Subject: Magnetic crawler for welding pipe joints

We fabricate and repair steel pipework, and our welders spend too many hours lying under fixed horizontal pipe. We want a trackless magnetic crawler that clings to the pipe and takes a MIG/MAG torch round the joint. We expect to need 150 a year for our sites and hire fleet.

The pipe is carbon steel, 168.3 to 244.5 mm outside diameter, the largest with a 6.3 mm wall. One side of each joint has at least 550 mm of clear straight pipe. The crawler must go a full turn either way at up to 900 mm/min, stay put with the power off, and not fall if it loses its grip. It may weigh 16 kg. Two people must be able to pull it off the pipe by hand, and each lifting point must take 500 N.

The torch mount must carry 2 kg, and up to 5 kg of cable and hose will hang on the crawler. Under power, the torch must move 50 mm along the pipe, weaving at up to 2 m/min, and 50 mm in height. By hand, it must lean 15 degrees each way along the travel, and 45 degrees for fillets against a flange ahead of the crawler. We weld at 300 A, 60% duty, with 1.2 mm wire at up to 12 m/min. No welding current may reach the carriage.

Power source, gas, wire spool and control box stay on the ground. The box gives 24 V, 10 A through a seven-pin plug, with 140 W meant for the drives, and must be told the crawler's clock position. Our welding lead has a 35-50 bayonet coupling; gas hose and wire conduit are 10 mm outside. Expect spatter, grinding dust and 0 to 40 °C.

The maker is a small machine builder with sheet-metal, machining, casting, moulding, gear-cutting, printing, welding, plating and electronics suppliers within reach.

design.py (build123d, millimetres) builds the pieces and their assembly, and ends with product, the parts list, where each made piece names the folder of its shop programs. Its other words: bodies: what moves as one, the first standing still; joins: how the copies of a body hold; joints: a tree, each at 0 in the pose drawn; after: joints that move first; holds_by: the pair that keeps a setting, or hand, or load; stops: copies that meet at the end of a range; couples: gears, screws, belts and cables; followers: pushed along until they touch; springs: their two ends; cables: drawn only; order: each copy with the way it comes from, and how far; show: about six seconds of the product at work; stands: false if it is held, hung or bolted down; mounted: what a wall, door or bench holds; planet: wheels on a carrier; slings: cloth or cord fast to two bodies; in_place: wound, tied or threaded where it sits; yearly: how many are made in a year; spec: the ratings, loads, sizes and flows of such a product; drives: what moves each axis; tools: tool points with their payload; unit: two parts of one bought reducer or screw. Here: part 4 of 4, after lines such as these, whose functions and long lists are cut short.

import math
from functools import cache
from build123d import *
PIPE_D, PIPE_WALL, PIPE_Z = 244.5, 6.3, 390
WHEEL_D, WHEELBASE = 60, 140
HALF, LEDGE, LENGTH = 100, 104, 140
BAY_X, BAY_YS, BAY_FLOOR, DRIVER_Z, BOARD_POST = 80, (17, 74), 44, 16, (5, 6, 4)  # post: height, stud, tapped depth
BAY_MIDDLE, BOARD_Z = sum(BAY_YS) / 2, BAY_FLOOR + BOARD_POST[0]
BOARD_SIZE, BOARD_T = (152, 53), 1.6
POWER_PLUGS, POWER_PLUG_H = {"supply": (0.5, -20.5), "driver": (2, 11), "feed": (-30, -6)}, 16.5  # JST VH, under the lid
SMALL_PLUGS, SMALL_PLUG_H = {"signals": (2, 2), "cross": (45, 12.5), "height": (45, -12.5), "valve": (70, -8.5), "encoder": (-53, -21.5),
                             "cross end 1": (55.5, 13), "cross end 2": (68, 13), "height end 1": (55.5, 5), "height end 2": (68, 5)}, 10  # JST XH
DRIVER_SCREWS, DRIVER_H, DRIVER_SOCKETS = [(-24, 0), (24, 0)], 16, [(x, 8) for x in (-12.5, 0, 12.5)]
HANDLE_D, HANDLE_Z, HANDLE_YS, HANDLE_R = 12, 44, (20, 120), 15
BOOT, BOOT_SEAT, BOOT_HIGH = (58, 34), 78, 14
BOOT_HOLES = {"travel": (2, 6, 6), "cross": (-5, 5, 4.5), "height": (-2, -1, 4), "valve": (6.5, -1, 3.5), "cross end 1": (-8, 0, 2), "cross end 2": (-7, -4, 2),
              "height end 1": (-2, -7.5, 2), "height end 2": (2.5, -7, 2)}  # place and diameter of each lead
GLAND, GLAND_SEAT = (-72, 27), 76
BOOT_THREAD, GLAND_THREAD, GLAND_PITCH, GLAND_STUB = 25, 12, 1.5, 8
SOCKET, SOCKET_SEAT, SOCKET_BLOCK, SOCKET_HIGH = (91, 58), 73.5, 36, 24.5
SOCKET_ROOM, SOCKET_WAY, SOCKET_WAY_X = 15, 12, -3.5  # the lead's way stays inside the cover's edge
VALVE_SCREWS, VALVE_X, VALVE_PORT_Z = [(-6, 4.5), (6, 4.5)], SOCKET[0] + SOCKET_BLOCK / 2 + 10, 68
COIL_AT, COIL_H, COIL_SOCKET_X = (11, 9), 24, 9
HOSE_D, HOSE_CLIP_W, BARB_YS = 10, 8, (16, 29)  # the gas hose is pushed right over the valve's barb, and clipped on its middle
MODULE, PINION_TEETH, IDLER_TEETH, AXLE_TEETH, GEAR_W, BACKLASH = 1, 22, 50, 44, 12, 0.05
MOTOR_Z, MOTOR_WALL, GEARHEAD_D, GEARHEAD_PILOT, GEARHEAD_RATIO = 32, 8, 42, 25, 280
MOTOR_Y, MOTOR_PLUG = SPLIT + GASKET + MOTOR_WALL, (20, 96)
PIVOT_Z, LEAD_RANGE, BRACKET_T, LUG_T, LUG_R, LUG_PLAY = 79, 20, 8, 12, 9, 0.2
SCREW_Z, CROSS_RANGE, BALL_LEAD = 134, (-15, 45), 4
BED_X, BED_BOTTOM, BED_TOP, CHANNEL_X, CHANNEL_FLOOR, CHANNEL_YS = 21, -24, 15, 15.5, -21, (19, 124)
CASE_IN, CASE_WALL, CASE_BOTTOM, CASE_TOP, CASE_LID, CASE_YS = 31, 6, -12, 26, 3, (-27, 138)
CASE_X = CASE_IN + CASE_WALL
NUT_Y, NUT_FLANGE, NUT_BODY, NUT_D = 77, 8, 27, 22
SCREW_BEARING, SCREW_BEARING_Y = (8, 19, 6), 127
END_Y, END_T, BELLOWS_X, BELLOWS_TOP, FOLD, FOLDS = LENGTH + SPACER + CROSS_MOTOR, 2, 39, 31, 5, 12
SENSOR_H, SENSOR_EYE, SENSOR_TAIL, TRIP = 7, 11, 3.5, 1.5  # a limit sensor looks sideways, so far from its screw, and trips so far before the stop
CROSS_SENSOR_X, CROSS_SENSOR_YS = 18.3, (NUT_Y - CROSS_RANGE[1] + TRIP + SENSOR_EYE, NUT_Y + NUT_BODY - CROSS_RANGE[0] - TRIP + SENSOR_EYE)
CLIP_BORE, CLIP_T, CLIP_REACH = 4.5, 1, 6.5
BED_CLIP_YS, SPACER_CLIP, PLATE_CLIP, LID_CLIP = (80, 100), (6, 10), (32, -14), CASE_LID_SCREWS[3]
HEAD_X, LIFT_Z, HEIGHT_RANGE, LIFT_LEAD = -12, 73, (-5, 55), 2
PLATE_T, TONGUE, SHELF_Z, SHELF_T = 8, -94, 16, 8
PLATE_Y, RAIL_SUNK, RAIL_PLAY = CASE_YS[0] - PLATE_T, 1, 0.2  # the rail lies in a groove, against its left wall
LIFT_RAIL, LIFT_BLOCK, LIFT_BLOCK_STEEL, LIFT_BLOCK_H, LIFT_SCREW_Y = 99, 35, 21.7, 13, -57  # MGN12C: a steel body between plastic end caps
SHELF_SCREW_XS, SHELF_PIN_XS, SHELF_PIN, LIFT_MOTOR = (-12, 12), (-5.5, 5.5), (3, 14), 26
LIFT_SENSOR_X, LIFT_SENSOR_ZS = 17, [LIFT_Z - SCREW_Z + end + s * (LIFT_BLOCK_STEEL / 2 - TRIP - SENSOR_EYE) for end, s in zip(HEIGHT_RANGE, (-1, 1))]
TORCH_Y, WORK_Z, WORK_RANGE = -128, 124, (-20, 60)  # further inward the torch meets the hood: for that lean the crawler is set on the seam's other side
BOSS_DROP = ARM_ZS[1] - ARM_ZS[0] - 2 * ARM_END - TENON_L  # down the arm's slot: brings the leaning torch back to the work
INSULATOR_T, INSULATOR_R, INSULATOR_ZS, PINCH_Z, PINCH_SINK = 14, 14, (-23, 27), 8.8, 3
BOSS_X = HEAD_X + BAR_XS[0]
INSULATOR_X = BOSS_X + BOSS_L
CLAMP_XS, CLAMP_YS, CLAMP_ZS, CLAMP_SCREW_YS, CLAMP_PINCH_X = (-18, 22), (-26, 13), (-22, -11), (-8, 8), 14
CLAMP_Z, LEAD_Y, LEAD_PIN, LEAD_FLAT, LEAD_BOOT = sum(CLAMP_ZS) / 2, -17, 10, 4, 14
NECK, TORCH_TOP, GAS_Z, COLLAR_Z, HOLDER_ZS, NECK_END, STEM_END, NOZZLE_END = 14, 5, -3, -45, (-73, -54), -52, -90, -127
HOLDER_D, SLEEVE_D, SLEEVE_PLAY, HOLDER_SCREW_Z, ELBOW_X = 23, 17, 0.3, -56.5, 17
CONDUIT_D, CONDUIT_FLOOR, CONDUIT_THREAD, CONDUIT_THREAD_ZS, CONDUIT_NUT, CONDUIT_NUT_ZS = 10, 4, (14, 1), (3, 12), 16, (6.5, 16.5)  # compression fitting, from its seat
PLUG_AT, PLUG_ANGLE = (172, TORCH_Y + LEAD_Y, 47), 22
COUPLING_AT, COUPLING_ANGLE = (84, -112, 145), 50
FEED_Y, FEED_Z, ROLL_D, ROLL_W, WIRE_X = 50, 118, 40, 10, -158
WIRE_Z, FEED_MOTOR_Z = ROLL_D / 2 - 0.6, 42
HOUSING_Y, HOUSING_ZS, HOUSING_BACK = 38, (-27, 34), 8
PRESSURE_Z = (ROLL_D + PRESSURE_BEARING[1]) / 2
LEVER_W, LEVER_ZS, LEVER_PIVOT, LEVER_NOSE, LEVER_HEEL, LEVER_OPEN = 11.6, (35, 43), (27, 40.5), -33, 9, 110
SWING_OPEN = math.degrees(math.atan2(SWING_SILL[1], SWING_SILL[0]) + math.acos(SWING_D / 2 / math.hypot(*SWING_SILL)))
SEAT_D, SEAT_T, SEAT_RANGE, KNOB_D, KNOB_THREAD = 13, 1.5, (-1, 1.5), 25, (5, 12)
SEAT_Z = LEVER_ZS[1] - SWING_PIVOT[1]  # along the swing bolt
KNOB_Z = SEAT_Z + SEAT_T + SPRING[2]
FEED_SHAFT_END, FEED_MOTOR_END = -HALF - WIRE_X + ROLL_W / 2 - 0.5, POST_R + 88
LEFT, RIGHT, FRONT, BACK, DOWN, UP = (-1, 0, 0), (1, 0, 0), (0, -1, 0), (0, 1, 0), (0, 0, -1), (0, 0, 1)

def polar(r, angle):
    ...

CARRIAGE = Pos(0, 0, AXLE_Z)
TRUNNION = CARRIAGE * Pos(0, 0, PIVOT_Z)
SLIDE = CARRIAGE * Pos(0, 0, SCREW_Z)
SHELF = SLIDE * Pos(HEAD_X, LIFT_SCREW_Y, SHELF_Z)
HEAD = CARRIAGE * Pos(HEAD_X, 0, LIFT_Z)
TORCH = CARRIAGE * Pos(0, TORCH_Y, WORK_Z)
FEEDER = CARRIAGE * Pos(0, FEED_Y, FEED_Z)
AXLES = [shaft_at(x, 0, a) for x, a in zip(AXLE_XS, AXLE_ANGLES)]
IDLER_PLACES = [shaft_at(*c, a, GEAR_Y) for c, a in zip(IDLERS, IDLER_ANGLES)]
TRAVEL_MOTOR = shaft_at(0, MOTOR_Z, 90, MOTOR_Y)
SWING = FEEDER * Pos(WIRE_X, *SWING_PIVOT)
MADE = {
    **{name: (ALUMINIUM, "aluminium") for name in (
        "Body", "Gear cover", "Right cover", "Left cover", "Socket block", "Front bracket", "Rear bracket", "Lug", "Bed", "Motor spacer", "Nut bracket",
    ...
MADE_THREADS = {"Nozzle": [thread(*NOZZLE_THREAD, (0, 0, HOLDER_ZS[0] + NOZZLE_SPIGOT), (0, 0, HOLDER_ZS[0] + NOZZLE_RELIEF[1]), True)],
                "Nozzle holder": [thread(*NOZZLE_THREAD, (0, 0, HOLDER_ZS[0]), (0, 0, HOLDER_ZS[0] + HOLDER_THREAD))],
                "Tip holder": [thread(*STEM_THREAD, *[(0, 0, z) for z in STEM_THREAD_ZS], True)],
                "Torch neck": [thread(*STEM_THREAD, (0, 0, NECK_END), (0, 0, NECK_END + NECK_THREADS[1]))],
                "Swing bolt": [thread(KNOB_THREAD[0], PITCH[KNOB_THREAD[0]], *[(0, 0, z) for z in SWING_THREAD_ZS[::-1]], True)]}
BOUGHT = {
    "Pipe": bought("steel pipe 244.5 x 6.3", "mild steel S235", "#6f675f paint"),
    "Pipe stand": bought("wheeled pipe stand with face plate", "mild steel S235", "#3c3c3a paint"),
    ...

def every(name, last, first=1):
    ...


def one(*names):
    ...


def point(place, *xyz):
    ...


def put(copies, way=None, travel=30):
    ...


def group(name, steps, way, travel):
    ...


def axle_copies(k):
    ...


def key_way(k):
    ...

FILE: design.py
def wheel_steps(k):
    out = FRONT if k % 2 else BACK
    stack = [put([f"Inner pole-{k}"]), put([f"Ring magnet-{k}"], out), put([f"Guard ring-{k}"], out), put([f"Outer pole-{k}"], out), put(every("Wheel screw", 3 * k, 3 * k - 2), out)]
    lifted = [4 * c for c in key_way((k + 1) // 2)]
    return [put([f"Wheel shim-{k}"], out, 35), {"put": [f"Wheel key-{k}"], "path": [lifted, [35 * c for c in out]]}, *group(f"wheel {k}", stack, out, 40),
            put([f"Wheel washer-{k}"], out), put([f"Axle screw-{k}"], out)]


def bearing(name, k, way, travel=30):
    return put([f"{name} inner-{k}", f"{name} outer-{k}"], way, travel)


def rail_steps(k, way):
    return [put([f"Cross rail-{k}"], way), put(every("Cross rail screw", 7 * k, 7 * k - 6), way), put(every("Cross block", 2 * k, 2 * k - 1), FRONT, 140)]


def conduit_copies(k):
    return [f"Conduit {part}-{k}" for part in ("fitting", "collet", "nut")]


def conduit_steps(k, way):
    return [put([copy], way) for copy in conduit_copies(k)]


BODY_STEPS = [
    put(one("Body")), put(one("Vent plug"), FRONT), put(every("Lip seal", 2), BACK), put(every("Idler pin", 2), BACK), bearing("Axle bearing", 1, FRONT, 40), bearing("Axle bearing", 3, FRONT, 40),
    *[step for k in (1, 2) for step in group(f"axle {k}", [put([f"Axle-{k}"]), put([f"Gear key-{k}"], key_way(k)), put([f"Axle gear-{k}"], BACK, 60), put([f"Gear spacer-{k}"], BACK, 50)], BACK, 110)],
    put(["Thrust washer-1", "Thrust washer-3"], BACK),
    *[step for k in (1, 2) for step in group(f"idler {k}", [put([f"Idler-{k}"]), put([f"Needle bearing-{k}"], BACK)], BACK, 60)],
    put(["Thrust washer-2", "Thrust washer-4"], BACK), put(one("Gasket"), BACK, 50),
    put(one("Gear cover"), BACK, 65), put(every("Gear cover screw", 2), BACK, 55), put(every("Belly screw", 2), BACK, 50), bearing("Axle bearing", 2, BACK, 40), bearing("Axle bearing", 4, BACK, 40),
    *group("travel drive", [put(one("Motor cup")), put(one("Travel motor", "Travel shaft"), BACK, 65), put(every("Gearhead screw", 4), FRONT), put(one("Pinion"), FRONT),
                            put(one("Pinion washer"), FRONT), put(one("Pinion screw"), FRONT)], BACK, 65),
    put(every("Motor screw", 2), BACK, 85),
    *[step for k in (1, 2, 3, 4) for step in wheel_steps(k)],
    put(["Handle-1"], LEFT), put(["Handle-2"], RIGHT), put(every("Handle screw", 4), UP, 35),
    put(one("Travel driver"), UP, 70), put(every("Driver screw", 2), UP, 80), put(every("Board post", 8), UP, 50), put(one("Drive board"), UP, 45), put(every("Board screw", 8), UP, 50),
    put(every("Cover gasket", 2), UP), put(one("Left cover"), UP), put(one("Gland"), UP), put(every("Cover screw", 4), UP, 40),
]
COVER_STEPS = [
    put(one("Right cover")), put(one("Cable boot"), UP), put(one("Socket block"), UP), put(every("Block screw", 2), DOWN),
    put(one("Control socket"), UP), put(every("Socket screw", 4), UP), put(one("Gas valve", "Valve coil"), RIGHT), put(every("Valve screw", 2), RIGHT), put(one("Hose clip"), FRONT),
]
SLIDE_STEPS = [
    put(one("Bed")), put(["Bumper-1"], UP, 45), put(["Bumper-2"], UP, 45), *rail_steps(1, LEFT), *rail_steps(2, RIGHT),
    {"group": "ball screw", "steps": [put(one("Ball screw", "Ball nut")), put(one("Nut bracket"), BACK, 85), put(every("Ball nut screw", 4), FRONT)]},
    {"put": ["@ball screw"], "path": [[0, -33, 0], [0, 0, 55]]},
    bearing("Screw bearing", 1, BACK), bearing("Screw bearing", 2, BACK), put(one("Screw shim"), BACK), put(one("Lock nut"), BACK), put(one("Motor spacer"), BACK),
    put(every("Spacer screw", 2), BACK, 40), put(one("Coupling"), BACK), put(one("Cross motor", "Cross rotor"), BACK), put(every("Coupling screw", 2), RIGHT),
    put(every("Limit sensor", 2), UP), put(every("Sensor screw", 2), UP), put(every("Cable clip", 2), UP), put(every("Clip screw", 2), UP), put(["Cable clip-3"], RIGHT), put(["Clip screw-3"], RIGHT),
    put(every("Lug", 2), DOWN), put(every("Lug screw", 4), DOWN, 50), put(one("Bulkhead"), FRONT), put(every("Bulkhead screw", 2), FRONT), put(one("Front bellows"), FRONT),
    put(one("Left side"), LEFT), put(every("Cross block screw", 4), LEFT), put(one("Right side"), RIGHT), put(every("Cross block screw", 8, 5), RIGHT),
    put(one("Case lid"), UP), put(every("Case lid screw", 9), UP), put(["Cable clip-6"], UP), put(["Cable clip-4"], UP), put(["Clip screw-4"], UP),
    put(one("Bellows"), UP, 50), put(one("End plate"), BACK), put(every("Cross motor screw", 4), BACK, 50),
]
HEAD_STEPS = [
    put(one("Front plate"), FRONT), put(every("Case front screw", 4), FRONT), put(one("Height rail"), FRONT), put(every("Height rail screw", 4), FRONT), put(one("Height block"), DOWN, 45),
    put(one("Buffer"), FRONT), put(every("Limit sensor", 4, 3), FRONT), put(every("Sensor screw", 4, 3), FRONT), put(["Cable clip-5"], FRONT), put(["Clip screw-5"], FRONT),
    put(every("Blanking screw", 3), FRONT),
    *group("height drive", [put(one("Shelf")), put(["Bumper-3"], DOWN), put(one("Height motor", "Lead screw"), UP, 120), put(every("Height motor screw", 4), DOWN),
                            put(one("Nut block"), DOWN, 50), put(one("Height nut"), DOWN), put(every("Height nut screw", 2), DOWN)], FRONT, 50),
    put(every("Shelf pin", 2), UP, 45), put(every("Shelf screw", 2), UP), put(every("Height block screw", 4), FRONT, 35),
    put(one("Spatter guard"), FRONT, 55), put(every("Guard screw", 2), DOWN), put(one("Hood"), FRONT, 50),
    put(one("Cross bar"), FRONT), put(every("Bar screw", 2), FRONT), put(one("Torch arm"), LEFT), put(every("Arm screw", 2), LEFT),
]
TORCH_STEPS = [
    put(one("Torch neck")), put(one("Gas elbow"), RIGHT), put(one("Torch clamp"), DOWN, 50), put(one("Torch screw"), BACK), put(one("Torch sleeve"), DOWN, 40),
    *group("tip holder", [put(one("Tip holder")), put(one("Mica washer"), UP), put(one("Nozzle holder"), UP, 40), put(one("Mica ring"), UP)], DOWN, 30), put(one("Holder screw"), (*polar(1, -60), 0)),
    put(one("Contact tip"), DOWN), put(one("Neck liner"), UP, 95), *group("nozzle", [put(one("Nozzle")), put(one("Nozzle liner"), UP, 35)], DOWN, 70),
    *conduit_steps(1, UP), put(one("Lead nipple"), UP), put(one("Lead end screw"), RIGHT),
    put(one("Insulator"), LEFT), put(every("Clamp screw", 2), LEFT), put(one("Work stop pin"), LEFT), put(one("Pivot boss"), LEFT), put(one("Pinch nut"), BACK), put(one("Pinch screw"), FRONT),
]
FEEDER_STEPS = [
    put(one("Feeder post")), put(one("Feed motor", "Feed shaft"), RIGHT, 70), put(every("Standoff", 3), LEFT), put(one("Feed plate"), LEFT, 40), put(every("Feed motor screw", 3), LEFT, 55),
    put(one("Stay"), BACK), put(every("Stay screw", 2), BACK),
    *group("feed head", [put(one("Feed housing")), bearing("Feed bearing", 1, RIGHT), put(["Wire guide-1"], FRONT), put(["Wire guide-2"], BACK), *conduit_steps(2, FRONT),
                         *conduit_steps(3, BACK), put(one("Swing bolt"), UP), put(one("Swing pin"), LEFT)], LEFT, 30),
    put(every("Housing screw", 4), LEFT, 35), put(one("Shroud"), LEFT, 45), put(every("Shroud screw", 2), DOWN), put(one("Roll spacer"), LEFT), put(one("Feed roll"), LEFT),
    *group("pressure lever", [put(one("Lever")), bearing("Pressure roll", 1, UP), put(one("Pressure pin"), LEFT)], UP, 55),
    put(one("Lever screw"), LEFT), put(one("Spring seat"), UP), put(one("Tension spring"), UP), put(one("Tension knob"), UP, 40),
    *group("roll knob", [put(one("Roll knob")), put(one("Knob stud"), RIGHT)], LEFT, 30),
]
CRAWLER_STEPS = [
    *BODY_STEPS, put(one("Rear bracket"), UP, 50), put(every("Rear bracket screw", 2), BACK), put(every("Tie screw", 2), BACK, 60),
    put(one("Front bracket"), FRONT), put(every("Front bracket screw", 4), FRONT), *group("cross slide", SLIDE_STEPS, UP, 45),
    put(["Pivot screw-1"], FRONT), put(["Pivot screw-2"], BACK), put(one("Clamp washer"), BACK), put(one("Quadrant screw"), BACK), *HEAD_STEPS,
    *group("torch", TORCH_STEPS, RIGHT, 60), put(one("Boss washer"), LEFT), put(one("Boss screw"), LEFT),
    *group("feeder", FEEDER_STEPS, UP, 70), put(every("Post screw", 4), LEFT),
    {"group": "lid", "steps": [put(one("Lid")), put(one("Lid seal"), DOWN)]}, {"put": ["@lid"], "path": [[0, 0, 5], [100, 0, 0], [0, 0, 90]]},
    {"group": "right cover", "steps": COVER_STEPS}, {"put": ["@right cover"], "path": [[15, 0, 0], [0, 0, 110]]}, put(every("Cover screw", 8, 5), UP, 40), put(every("Lid screw", 4), UP),
    put(one("Hose joiner"), FRONT), put(one("Welding plug"), RIGHT),
]


def hinge(name, on_body, place, axis, **words):
    return {"name": name, "type": "hinge", "on": on_body, "moves": name, "at": place, "axis": list(axis), **words}


def cable(d, finish, stations):
    return {"d": d, "finish": finish, "through": [[body, point(CARRIAGE, *p), [round(c, 2) for c in way.normalized()]] for body, p, way in stations]}


def hose(d, finish, leaves, arrives, *runs):
    """Through runs of (body, points in the carriage's frame), with its direction at both ends."""
    stations = [(body, Vector(p)) for body, *points in runs for p in points]
    steps = [(b - a).normalized() for (_, a), (_, b) in zip(stations, stations[1:])]
    ways = [Vector(leaves), *[a + b for a, b in zip(steps, steps[1:])], Vector(arrives)]
    return cable(d, finish, [(*station, way) for station, way in zip(stations, ways)])


def lead(d, *runs):
    """Along runs of (body, corners in the carriage's frame); each corner is rounded as widely as its legs allow."""
    bodies, corners = zip(*[(body, Vector(p)) for body, *points in runs for p in points])
    legs = [b - a for a, b in zip(corners, corners[1:])]
    turns = [0, *[round(a.get_angle(b)) for a, b in zip(legs, legs[1:])], 0]
    stations = []
    for k, (body, corner, turn) in enumerate(zip(bodies, corners, turns)):
        before, after = legs[max(k - 1, 0)].normalized(), legs[min(k, len(legs) - 1)].normalized()
        reach = min(legs[k - 1].length / (1 + bool(turns[k - 1])), legs[k].length / (1 + bool(turns[k + 1]))) if turn else 0
        sag = (after - before).normalized() * reach * math.tan(math.radians(turn / 4)) if turn else Vector()
        for p, way in ((corner - before * reach, before), (corner + sag, before + after), (corner + after * reach, after)):
            if not stations or (p - stations[-1][1]).length > 0.5:
                stations.append((body, p, way))
    return cable(d, BLACK, stations)


def plug_at(name, over=0):
    """The top of a plug on the board, or so far over it."""
    (x, y), height = (POWER_PLUGS[name], POWER_PLUG_H) if name in POWER_PLUGS else (SMALL_PLUGS[name], SMALL_PLUG_H)
    return x, BAY_MIDDLE + y, BOARD_Z + BOARD_T + height + over


def boot_at(name, z):
    """On the line of a lead's hole in the boot."""
    dx, dy, _ = BOOT_HOLES[name]
    return BOOT[0] + dx, BOOT[1] + dy, z


def from_boot(name, top, *runs):
    """A sheathed lead, from the boot's inner end up to top and on."""
    return lead(BOOT_HOLES[name][2], ("travel", *[boot_at(name, z) for z in (BOOT_SEAT - GLAND_STUB, BOOT_SEAT + BOOT_HIGH, top)]), *runs)


def to_board(name, start, loop_y, loop_z):
    """A lead's cores, from a gland round a loop under the cover to their plug: enough to lift the cover and unplug them."""
    x, y, z = plug_at(name, BEND)
    out = x + math.copysign(3 * BEND, start[0] - x)
    return lead(CORES, ("travel", start, (*start[:2], start[2] - BEND), (out, loop_y, loop_z), (x, loop_y, loop_z), (x, y, z), plug_at(name)))


def from_driver(k, *corners):
    """From a socket of the travel driver up through the board's notch."""
    x, y = DRIVER_SOCKETS[k]
    return lead(CORES, ("travel", (x, BAY_MIDDLE + y, DRIVER_Z + DRIVER_H + 1), (x, BAY_MIDDLE + y, BAY_FLOOR - 2), (*NOTCH_WAYS[k], BAY_FLOOR - 2), *corners))


def on_slide(*points):
    return [(x, y, SCREW_Z + z) for x, y, z in points]


def aslant(start, angle, length):
    """A point so far down and to the right of start, at angle from the plumb line."""
    drop, out = polar(length, angle)
    return start[0] + out, start[1], start[2] - drop


BLACK, RED = "black rubber", "#ff3b30 plastic"
CORES, BEND = 1.5, 5  # inside the body the sheaths are stripped, and the cores lie flat side by side
WIRE_LINE, CONDUIT_GRIP = FEED_Z + WIRE_Z, (CONDUIT_FLOOR, CONDUIT_NUT_ZS[1])
NOTCH_WAYS, GLAND_END = [(x, BAY_YS[1] - 5) for x in (-4.5, 0, 4.5)], (*GLAND, GLAND_SEAT - GLAND_STUB)
CROSS_PLUG, HEIGHT_PLUG = (0, END_Y - 7.5, SCREW_Z - BED_X - 1), (HEAD_X, LIFT_SCREW_Y + 18.5, SCREW_Z + SHELF_Z + SHELF_T + LIFT_MOTOR - 7.5)
TRAVEL_PLUG, FEED_PLUG = (MOTOR_PLUG[0] + 1, MOTOR_Y + MOTOR_PLUG[1], MOTOR_Z), (-HALF + 13, FEED_Y + FEED_MOTOR_END + 1, FEED_Z + FEED_MOTOR_Z)
VALVE_PLUG = (SOCKET[0] + SOCKET_BLOCK / 2 + COIL_AT[0] + COIL_SOCKET_X, SOCKET[1], SOCKET_SEAT + COIL_AT[1] + COIL_H + 1)
CLIP_H, PLATE_DROP = CLIP_BORE / 2 + CLIP_T, CASE_X + 8
BED_LANE, LID_LANE, PLATE_LANE = (CROSS_SENSOR_X + CLIP_REACH, BED_TOP + CLIP_H), (LID_CLIP[0] - CLIP_REACH, CASE_TOP + CASE_LID + CLIP_T + CLIP_H), (PLATE_Y - CLIP_H + 0.5, PLATE_CLIP[1] - CLIP_REACH)
EDGE_LANE = (LID_CLIP[0] + CLIP_REACH, LID_LANE[1] - CLIP_T)
# Supply: 24 V 10 A from the control box through the socket (two pins each for +24 V and 0 V, RS-485 A and B, stop loop). The board blocks a reversed supply, clamps it at 39 V and fuses each branch.
# The three motor fuses plug into holders at the board's right end, under the right cover.
# The board's 5 V 0.5 A rail feeds the logic and the feed encoder, and a 3.3 V rail the tilt sensor, whose three axes are all read: it gives the clock position and shows wheel slip against the travel count.
# Travel motor (3 A, held to 1 A by the travel driver's current limit, fuse 4 A) and its encoder: the travel driver, which returns count and alarm; its brake (0.3 A, same fuse): a switch of the board; all by the 6 mm lead.
# Cross motor (1.3 A) and height motor (0.8 A), slow fuse 2 A: a stepper driver of 1.5 A without heat sink each, with a fault line, by the 4.5 and 4 mm leads.
# Four limit sensors, resettable fuse 0.1 A: a filtered input each, by their own 2 mm leads and plugs.
# Feed motor (2.5 A, 5.6 A at the current limit, slow fuse 4 A) and its encoder: a full bridge that holds the wire speed, brakes and draws back, by the 5 mm lead.
# Gas valve (0.2 A), resettable fuse 0.5 A: a switch of the board, by the 3.5 mm lead.
# The stop button on the control box opens the 24 V contactor and the opto-coupled stop loop: all drives and the valve drop out, the brake closes, and the magnets keep holding.
# Welding current (300 A) comes by the red coupling and a 50 mm2 lead straight to the insulated torch clamp.
CABLES = [
    hose(14, BLACK, UP, aslant((0, 0, 0), PLUG_ANGLE, 1), ("work angle", (0, TORCH_Y + LEAD_Y, WORK_Z + CLAMP_ZS[1] + LEAD_BOOT), *[(x, TORCH_Y + LEAD_Y, z) for x, z in ((15, 161), (52, 175), (99, 151), (141, 104))]),
         ("welding plug", PLUG_AT, aslant(PLUG_AT, PLUG_ANGLE, 25))),
    hose(CONDUIT_D, RED, UP, BACK, ("work angle", *[(0, TORCH_Y, WORK_Z + TORCH_TOP + z) for z in CONDUIT_GRIP], (-4, -124, 200)),
         ("travel", (-28, -103, 222), (-69, -88, 214), (-128, -100, 167), (-154, -78, 143), (-161, -30, 137), *[(WIRE_X, FEED_Y - HOUSING_Y - y, WIRE_LINE) for y in CONDUIT_GRIP[::-1]])),
    hose(6, "#efe9e6 plastic", UP, aslant((0, 0, 0), COUPLING_ANGLE, 1), ("work angle", (ELBOW_X, TORCH_Y, WORK_Z + GAS_Z + 11.5), (27, -126, 154), (50, -119, 163), aslant(COUPLING_AT, COUPLING_ANGLE, -14))),
    hose(HOSE_D, RED, aslant((0, 0, 0), COUPLING_ANGLE, 1), BACK, ("work angle", aslant(COUPLING_AT, COUPLING_ANGLE, 12)),
         ("travel", (134, -116, 89), (158, -93, 61), (159, -52, 58), (136, -12, 69), *[(VALVE_X, SOCKET[1] - y, VALVE_PORT_Z) for y in BARB_YS[::-1]])),
    hose(1.2, "copper", FRONT, FRONT, ("travel", *[(WIRE_X, FEED_Y + s * (HOUSING_Y + CONDUIT_FLOOR), WIRE_LINE) for s in (1, -1)])),
    hose(1.2, "copper", DOWN, DOWN, ("work angle", *[(0, TORCH_Y, WORK_Z + z) for z in (TORCH_TOP + CONDUIT_FLOOR, NOZZLE_END - 7)])),
    # Inside the body
    lead(2, ("travel", *[(SOCKET[0] + SOCKET_WAY_X, SOCKET[1], z) for z in (SOCKET_SEAT + SOCKET_HIGH - 9, 73, 66.5)], (90, 120, 66.5), (42, 120, 68.5), (42, 76, 68.5), (42, 64, 68.5), (24, 64, 68.5),
             (14, 40, 74), plug_at("supply", 7), plug_at("supply"))),
    from_driver(0, (*NOTCH_WAYS[0], plug_at("driver", BEND)[2]), plug_at("driver", BEND), plug_at("driver")),
    from_driver(1, (*NOTCH_WAYS[1], plug_at("signals", 17)[2]), plug_at("signals", 17), plug_at("signals")),
    from_driver(2, (*NOTCH_WAYS[2], 66), (46, NOTCH_WAYS[2][1], 66), (46, 117, 64), (80, 117, 64),  # a loop, so that the cover can be laid aside
                *[boot_at("travel", BOOT_SEAT - GLAND_STUB - down) for down in (BEND, 0)]),
    *[to_board(name, boot_at(name, BOOT_SEAT - GLAND_STUB), 92 + 4 * k, 63.5 + 1.6 * (k % 3)) for k, name in enumerate(list(BOOT_HOLES)[1:])],
    to_board("encoder", GLAND_END, 100, 64),
    lead(CORES, ("travel", GLAND_END, (*GLAND, GLAND_END[2] - BEND), (-76, 112, 66), (-44, 112, 66), (-44, 76, 66), (-44, 67, 66), (-26, 67, 66), (-26, 52, 72), plug_at("feed", BEND), plug_at("feed"))),
    # Outside, each to a socket or to the sensor that it is moulded on
    from_boot("travel", 117, ("travel", (66, 150, 98), (66, *TRAVEL_PLUG[1:]), TRAVEL_PLUG)),
    from_boot("cross", 112, ("travel", (50, 120, 92)), ("lead angle", (40, CROSS_PLUG[1], 94), (*CROSS_PLUG[:2], 94), CROSS_PLUG)),
    # The three leads to the case each stand in a loop between the boot and the clips on its lid, which pays out the whole stroke at any lead angle
    from_boot("height", 112, ("lead angle", *on_slide((62, 74, 3), (46, 82, LID_LANE[1] + 8))),
              ("cross", *on_slide(*[(LID_LANE[0], LID_CLIP[1] + y, LID_LANE[1]) for y in (24, 4, -4, -15)]), (6, -34, 171), (6, -34, 205), (-42, -32, 205), (-42, -10, 180), (HEIGHT_PLUG[0], -10, HEIGHT_PLUG[2]), HEIGHT_PLUG)),
    *[from_boot(f"height end {k + 1}", 106 + s, ("lead angle", *on_slide((92 + 2 * s, 22, -s), (84 + 2 * s, 36 + 2 * s, 32), (EDGE_LANE[0] + s, 50 + 2 * s, EDGE_LANE[1] + 2))),
                ("cross", *on_slide(*[(EDGE_LANE[0] + s, LID_CLIP[1] + y, EDGE_LANE[1]) for y in (24, 4, -4)], (EDGE_LANE[0] + s, PLATE_LANE[0], EDGE_LANE[1]),
                                    *[(x, PLATE_LANE[0], PLATE_LANE[1] - s) for x in (PLATE_DROP + s, CASE_X - 1, HEAD_X + LIFT_SENSOR_X + 9, HEAD_X + LIFT_SENSOR_X + 1)],
                                    (HEAD_X + LIFT_SENSOR_X + 1, PLATE_LANE[0], z + s * SENSOR_TAIL))))
      for k, (s, z) in enumerate(zip((-1, 1), LIFT_SENSOR_ZS[::-1]))],
    from_boot("valve", 108, ("travel", (105, 26, 128), (*VALVE_PLUG[:2], 124), VALVE_PLUG)),
    lead(5, ("travel", GLAND_END, (*GLAND, GLAND_SEAT + 22), (*GLAND, GLAND_SEAT + 27), (-63, 29, 119), (-63, 52, 132), (-63, 120, 124), (-66, 196, 124), (FEED_PLUG[0], 196, FEED_PLUG[2]), FEED_PLUG)),
    from_boot("cross end 1", 104, ("travel", (44, 110, 96)),
              ("lead angle", *on_slide((BED_LANE[0] + 2, 166, -36), *[(BED_LANE[0], y, BED_LANE[1] - 0.5) for y in (166, 150, BED_CLIP_YS[1], BED_CLIP_YS[0] - 4, BED_CLIP_YS[0] - 8)],
                                       *[(BED_X, CROSS_SENSOR_YS[0] + SENSOR_TAIL + y, BED_LANE[1]) for y in (4, 0)]))),
    from_boot("cross end 2", 101, ("travel", (41, 110, 94)),
              ("lead angle", *on_slide((BED_X + 2, 162, -38), *[(BED_LANE[0] - 1.2, y, BED_LANE[1] - 2.4) for y in (162, 150, 142, 139)],
                                       *[(BED_X + 0.5, CROSS_SENSOR_YS[1] + SENSOR_TAIL + y, BED_LANE[1] - 1.5) for y in (2, 0)]))),
]

ORBIT = 360 * PIPE_D / WHEEL_D * AXLE_TEETH / PINION_TEETH  # degrees of the pinion for once round the pipe
product = {
    "name": "Magnetic crawler pipe welding robot",
    "yearly": 150,
    "pieces": {**{name: {"folder": name.lower().replace(" ", "_"), "material": material, "finish": finish, **({"threads": MADE_THREADS[name]} if name in MADE_THREADS else {})}
                  for name, (material, finish) in MADE.items()}, **BOUGHT},
    "bodies": {
        "pipe": one("Pipe stand", "Pipe"),
        "travel": [*one("Body", "Gasket", "Gear cover", "Motor cup", "Right cover", "Left cover", "Lid", "Lid seal", "Drive board", "Travel driver", "Socket block", "Control socket", "Gas valve", "Valve coil",
                        "Cable boot", "Gland", "Vent plug", "Travel motor", "Front bracket", "Rear bracket", "Feeder post", "Feed motor", "Feed plate", "Stay", "Feed housing", "Feed bearing outer",
                        "Lever screw", "Swing pin", "Shroud", "Hose clip"), *conduit_copies(2), *conduit_copies(3),
                   *[c for name, n in (("Handle", 2), ("Gear cover screw", 2), ("Belly screw", 2), ("Handle screw", 4), ("Driver screw", 2), ("Board screw", 8), ("Cover screw", 8), ("Lid screw", 4), ("Block screw", 2),
                                       ("Socket screw", 4), ("Valve screw", 2), ("Axle bearing outer", 4), ("Lip seal", 2), ("Idler pin", 2), ("Thrust washer", 4), ("Gearhead screw", 4),
                                       ("Front bracket screw", 4), ("Rear bracket screw", 2), ("Tie screw", 2), ("Post screw", 4), ("Standoff", 3), ("Feed motor screw", 3), ("Stay screw", 2),
                                       ("Housing screw", 4), ("Motor screw", 2), ("Cover gasket", 2), ("Board post", 8), ("Wire guide", 2), ("Shroud screw", 2)) for c in every(name, n)]],
        "travel drive": one("Travel shaft", "Pinion", "Pinion washer", "Pinion screw"),
        "left idler": ["Idler-1", "Needle bearing-1"], "right idler": ["Idler-2", "Needle bearing-2"], "left axle": axle_copies(1), "right axle": axle_copies(2),
        "lead angle": [*one("Bed", "Clamp washer", "Quadrant screw", "Motor spacer", "Cross motor", "End plate", "Bellows", "Bulkhead"), *every("Bulkhead screw", 2),
                       *[c for name, n in (("Lug", 2), ("Pivot screw", 2), ("Lug screw", 4), ("Cross rail", 2), ("Cross rail screw", 14), ("Screw bearing outer", 2), ("Spacer screw", 2), ("Cross motor screw", 4), ("Bumper", 2),
                                           ("Limit sensor", 2), ("Sensor screw", 2), ("Cable clip", 3), ("Clip screw", 3)) for c in every(name, n)]],
        "cross screw": [*one("Ball screw", "Screw shim", "Lock nut", "Coupling", "Cross rotor"), *every("Screw bearing inner", 2), *every("Coupling screw", 2)],
        "cross": [*one("Ball nut", "Nut bracket", "Left side", "Right side", "Case lid", "Front plate", "Height rail", "Buffer", "Shelf", "Height motor", "Spatter guard", "Front bellows"), "Bumper-3",
                  *every("Limit sensor", 4, 3), *every("Sensor screw", 4, 3), *every("Cable clip", 6, 4), *every("Clip screw", 5, 4),
                  *[c for name, n in (("Cross block", 4), ("Ball nut screw", 4), ("Cross block screw", 8), ("Case lid screw", 9), ("Case front screw", 4), ("Blanking screw", 3),
                                      ("Height rail screw", 4), ("Shelf screw", 2), ("Shelf pin", 2), ("Height motor screw", 4), ("Guard screw", 2)) for c in every(name, n)]],
        "height screw": one("Lead screw"),
        "height": [*one("Height block", "Nut block", "Height nut", "Hood", "Cross bar", "Torch arm"),
                   *[c for name, n in (("Height nut screw", 2), ("Height block screw", 4), ("Bar screw", 2), ("Arm screw", 2)) for c in every(name, n)]],
        "torch height": one("Pivot boss", "Boss washer", "Boss screw"),
        "work angle": [*one("Insulator", "Work stop pin", "Pinch screw", "Pinch nut", "Torch clamp", "Torch screw", "Torch neck", "Torch sleeve", "Nozzle holder", "Holder screw", "Nozzle", "Contact tip", "Neck liner", "Gas elbow",
                            "Tip holder", "Mica ring", "Mica washer", "Nozzle liner", "Lead nipple", "Lead end screw", "Hose joiner"), *conduit_copies(1),
                       *every("Clamp screw", 2)],  # the joiner hangs clipped in its two hoses, and sways with them
        "wire feed": one("Feed shaft", "Feed bearing inner", "Roll spacer", "Feed roll", "Roll knob", "Knob stud"),
        "pressure lever": one("Lever", "Pressure pin", "Pressure roll inner"), "pressure roll": one("Pressure roll outer"),
        "swing bolt": one("Swing bolt", "Tension knob", "Tension spring"), "spring seat": one("Spring seat"), "safety chain": one("Safety chain"), "welding plug": one("Welding plug"),
    },

    "joins": [
        ["Pipe-1", "Pipe stand-1", "weld"],  # tacks
        *[pair for k in (1, 3) for pair in ([f"Axle bearing outer-{k}", "Body-1", "press"], [f"Axle bearing inner-{k}", f"Axle-{(k + 1) // 2}", "press"])],
        *[pair for k in (1, 2) for pair in ([f"Lip seal-{k}", "Body-1", "press"], [f"Idler pin-{k}", "Body-1", "press"], [f"Needle bearing-{k}", f"Idler-{k}", "press"],
                                            [f"Screw bearing outer-{k}", "Bed-1", "press"], [f"Bumper-{k}", "Bed-1", "glue"],
                                            [f"Shelf pin-{k}", "Front plate-1", "press"])],
        # Medium threadlocker, which a hand key undoes, on the threads that turn; thread sealant on the gas elbow
        *[[f"Axle screw-{k}", f"Axle-{(k + 1) // 2}", "glue"] for k in (1, 2, 3, 4)], *[[f"Pivot screw-{k}", f"Lug-{k}", "glue"] for k in (1, 2)],
        ["Pinion screw-1", "Travel shaft-1", "glue"], ["Lock nut-1", "Ball screw-1", "glue"], ["Lever screw-1", "Feed housing-1", "glue"], ["Gas elbow-1", "Torch neck-1", "glue"],
        # Bonded, clamped and pressed
        ["Lid seal-1", "Lid-1", "glue"], ["Front bellows-1", "Bulkhead-1", "glue"], ["Front bellows-1", "Front plate-1", "glue"],
        ["Bumper-3", "Shelf-1", "glue"], ["Bellows-1", "End plate-1", "glue"], ["Bellows-1", "Case lid-1", "glue"], ["Work stop pin-1", "Insulator-1", "glue"], ["Torch neck-1", "Torch clamp-1", "clamp"],
        ["Feed bearing outer-1", "Feed housing-1", "press"], ["Swing pin-1", "Feed housing-1", "press"], ["Knob stud-1", "Roll knob-1", "glue"],
        ["Pressure pin-1", "Lever-1", "press"], ["Pressure roll inner-1", "Pressure pin-1", "press"],
    ],
    "joints": [
        hinge("travel", "pipe", [0, LENGTH / 2, PIPE_Z], BACK),  # no pin: the magnet wheels roll round the pipe
        hinge("travel drive", "travel", point(TRAVEL_MOTOR, 0, 0, 0), BACK, range=[-ORBIT, ORBIT]),  # the controller allows a turn each way, before the leads wrap
        *[hinge(f"{hand} idler", "travel", point(place, 0, 0, GEAR_W / 2), BACK) for hand, place in zip(("left", "right"), IDLER_PLACES)],
        *[hinge(f"{hand} axle", "travel", point(place, 0, 0, LENGTH / 2), BACK) for hand, place in zip(("left", "right"), AXLES)],
        hinge("lead angle", "travel", point(TRUNNION, 0, LENGTH / 2, 0), BACK, range=[-LEAD_RANGE, LEAD_RANGE], holds_by=["Lug-2", "Rear bracket-1"]),
        {"name": "cross", "type": "slide", "on": "lead angle", "moves": "cross", "at": point(SLIDE, 0, NUT_Y, 0), "axis": list(FRONT), "range": list(CROSS_RANGE)},
        hinge("cross screw", "lead angle", point(SLIDE, 0, SCREW_BEARING_Y, 0), BACK),
        {"name": "height", "type": "slide", "on": "cross", "moves": "height", "at": point(HEAD, 0, LIFT_SCREW_Y, 0), "axis": list(UP), "range": list(HEIGHT_RANGE)},
        hinge("height screw", "cross", point(SHELF, 0, 0, SHELF_T), UP),
        {"name": "torch height", "type": "slide", "on": "height", "moves": "torch height", "at": point(TORCH, BOSS_X, 0, 0), "axis": list(DOWN), "range": [0, BOSS_DROP],
         "after": {"work angle": 45, "height": HEIGHT_RANGE[1]}, "holds_by": ["Pivot boss-1", "Torch arm-1"]},
        hinge("work angle", "torch height", point(TORCH, INSULATOR_X + INSULATOR_T / 2, 0, 0), LEFT, range=list(WORK_RANGE), holds_by=["Insulator-1", "Pivot boss-1"]),
        hinge("wire feed", "travel", point(FEEDER, WIRE_X, 0, 0), RIGHT),
        hinge("pressure lever", "travel", point(FEEDER, WIRE_X, *LEVER_PIVOT), LEFT, range=[0, LEVER_OPEN], after={"swing bolt": SWING_OPEN}),
        hinge("swing bolt", "travel", point(SWING, 0, 0, 0), RIGHT, range=[0, SWING_OPEN], holds_by=["Spring seat-1", "Lever-1"]),
        {"name": "spring seat", "type": "slide", "on": "swing bolt", "moves": "spring seat", "at": point(SWING, 0, 0, SEAT_Z), "axis": list(UP), "range": list(SEAT_RANGE), "after": {"swing bolt": SWING_OPEN}},
        hinge("pressure roll", "pressure lever", point(FEEDER, WIRE_X, 0, PRESSURE_Z), RIGHT),
        hinge("safety chain", "travel", point(CARRIAGE, 0, HANDLE_YS[0], HANDLE_Z), RIGHT, range=[-7, 7], slack=True),
        hinge("welding plug", "work angle", point(CARRIAGE, *PLUG_AT), aslant((0, 0, 0), PLUG_ANGLE, 1), slack=True),
    ],
    "stops": [
        *[{"joint": "lead angle", "at": a, "between": ["Quadrant screw-1", "Rear bracket-1"]} for a in (-LEAD_RANGE, LEAD_RANGE)],
        {"joint": "cross", "at": CROSS_RANGE[0], "between": ["Nut bracket-1", "Bumper-2"]}, {"joint": "cross", "at": CROSS_RANGE[1], "between": ["Ball nut-1", "Bumper-1"]},
        {"joint": "height", "at": HEIGHT_RANGE[0], "between": ["Height block-1", "Buffer-1"]}, {"joint": "height", "at": HEIGHT_RANGE[1], "between": ["Nut block-1", "Bumper-3"]},
        *[{"joint": "work angle", "at": a, "between": ["Work stop pin-1", "Pivot boss-1"]} for a in WORK_RANGE],
        *[{"joint": "torch height", "at": a, "between": ["Pivot boss-1", "Torch arm-1"]} for a in (0, BOSS_DROP)],
        {"joint": "pressure lever", "at": 0, "between": ["Pressure roll outer-1", "Feed roll-1"]}, {"joint": "pressure lever", "at": LEVER_OPEN, "between": ["Lever-1", "Feed housing-1"]},
        {"joint": "swing bolt", "at": 0, "between": ["Swing bolt-1", "Lever-1"]}, {"joint": "swing bolt", "at": SWING_OPEN, "between": ["Swing bolt-1", "Feed housing-1"]},
        {"joint": "spring seat", "at": SEAT_RANGE[0], "between": ["Spring seat-1", "Swing bolt-1"]}, {"joint": "spring seat", "at": SEAT_RANGE[1], "between": ["Spring seat-1", "Tension knob-1"]},
    ],
    "followers": [{"joint": "spring seat", "between": ["Spring seat-1", "Lever-1"], "toward": -1}],
    "couples": [
        *[c for k, hand in ((1, "left"), (2, "right")) for c in (
            {"follows": f"{hand} idler", "drive": "travel drive", "ratio": -PINION_TEETH / IDLER_TEETH, "between": [f"Idler-{k}", "Pinion-1"]},
            {"follows": f"{hand} axle", "drive": f"{hand} idler", "ratio": -IDLER_TEETH / AXLE_TEETH, "between": [f"Axle gear-{k}", f"Idler-{k}"]})],
        {"follows": "travel", "drive": "right axle", "ratio": WHEEL_D / PIPE_D, "between": ["Pipe-1", "Outer pole-3"], "friction": True, "planet": True},  # all eight treads drive, pressed on by the magnets
        {"follows": "cross screw", "drive": "cross", "ratio": 360 / BALL_LEAD, "between": ["Ball screw-1", "Ball nut-1"], "unit": True},
        {"follows": "height screw", "drive": "height", "ratio": -360 / LIFT_LEAD, "between": ["Lead screw-1", "Height nut-1"], "unit": True},
        {"follows": "pressure roll", "drive": "wire feed", "between": ["Pressure roll outer-1", "Feed roll-1"], "friction": True},  # in use the wire lies between them and turns it
    ],
    "drives": [
        {"joint": "travel drive", "by": ["Travel motor-1", "Travel shaft-1"], "rated": 8, "peak": 15, "speed": 3000 * 6 / GEARHEAD_RATIO, "brake": True},  # the gearbox's ratings
        {"joint": "cross", "by": ["Cross motor-1", "Cross rotor-1"], "rated": 150, "peak": 300, "speed": 42},
        {"joint": "height", "by": ["Height motor-1", "Lead screw-1"], "rated": 100, "peak": 130, "speed": 10},
        {"joint": "wire feed", "by": ["Feed motor-1", "Feed shaft-1"], "rated": 1.5, "peak": 3.4, "speed": 750},
    ],
    "tools": [{"on": "Nozzle-1", "at": point(TORCH, 0, 0, NOZZLE_END), "payload_kg": 2}],
    "springs": [{"copy": "Tension spring-1", "from": ["spring seat", point(SWING, 0, 0, SEAT_Z + SEAT_T)], "to": ["swing bolt", point(SWING, 0, 0, KNOB_Z)]}],
    "slings": [[bellows, "lead angle", "cross"] for bellows in one("Bellows", "Front bellows")],  # each folds between the bed and the case, and is never taut
    "stands": False, "mounted": one("Pipe"),  # the crawler clings to a pipe that the workshop holds fast
    "cables": CABLES,
    "order": [put(one("Pipe stand")), put(one("Pipe"), FRONT), *group("crawler", CRAWLER_STEPS, UP, 100), {"put": one("Safety chain"), "in_place": "threaded"}],
    "show": [
        {"move": {"height": 45, "cross": 30, "work angle": 45, "lead angle": 10}, "seconds": 0.7},
        {"move": {"height": 0, "torch height": 37, "lead angle": 0}, "seconds": 0.6},
        {"move": {"torch height": 0, "cross": 0, "work angle": 30}, "seconds": 0.4}, {"move": {"work angle": 0}, "seconds": 0.4},
        *[{"move": {"travel drive": ORBIT * k / 12, "cross": 8 * (-1) ** k * (k < 12), "wire feed": 180 * k}, "seconds": 0.4, "steady": True} for k in range(1, 13)],
    ],
    "spec": {"grams": 14000 + 17800 + 64900, "volts": 24, "watts": 140,
             "loads": [{"on": "Torch clamp-1", "newtons": 20, "way": list(DOWN)}, *[{"on": handle, "newtons": 500, "way": list(UP)} for handle in every("Handle", 2)]],
             "flows": [{"of": "argon", "bar": 3, "in": point(CARRIAGE, VALVE_X, SOCKET[1] + 27, VALVE_PORT_Z), "out": point(CARRIAGE, VALVE_X, SOCKET[1] - 27, VALVE_PORT_Z), "bore": 3},
                       {"of": "argon", "bar": 0.2, "in": point(TORCH, ELBOW_X, 0, GAS_Z + 9), "out": point(TORCH, 3.5, 0, NOZZLE_END + 1), "bore": 2}]},  # the hoses join the two
}
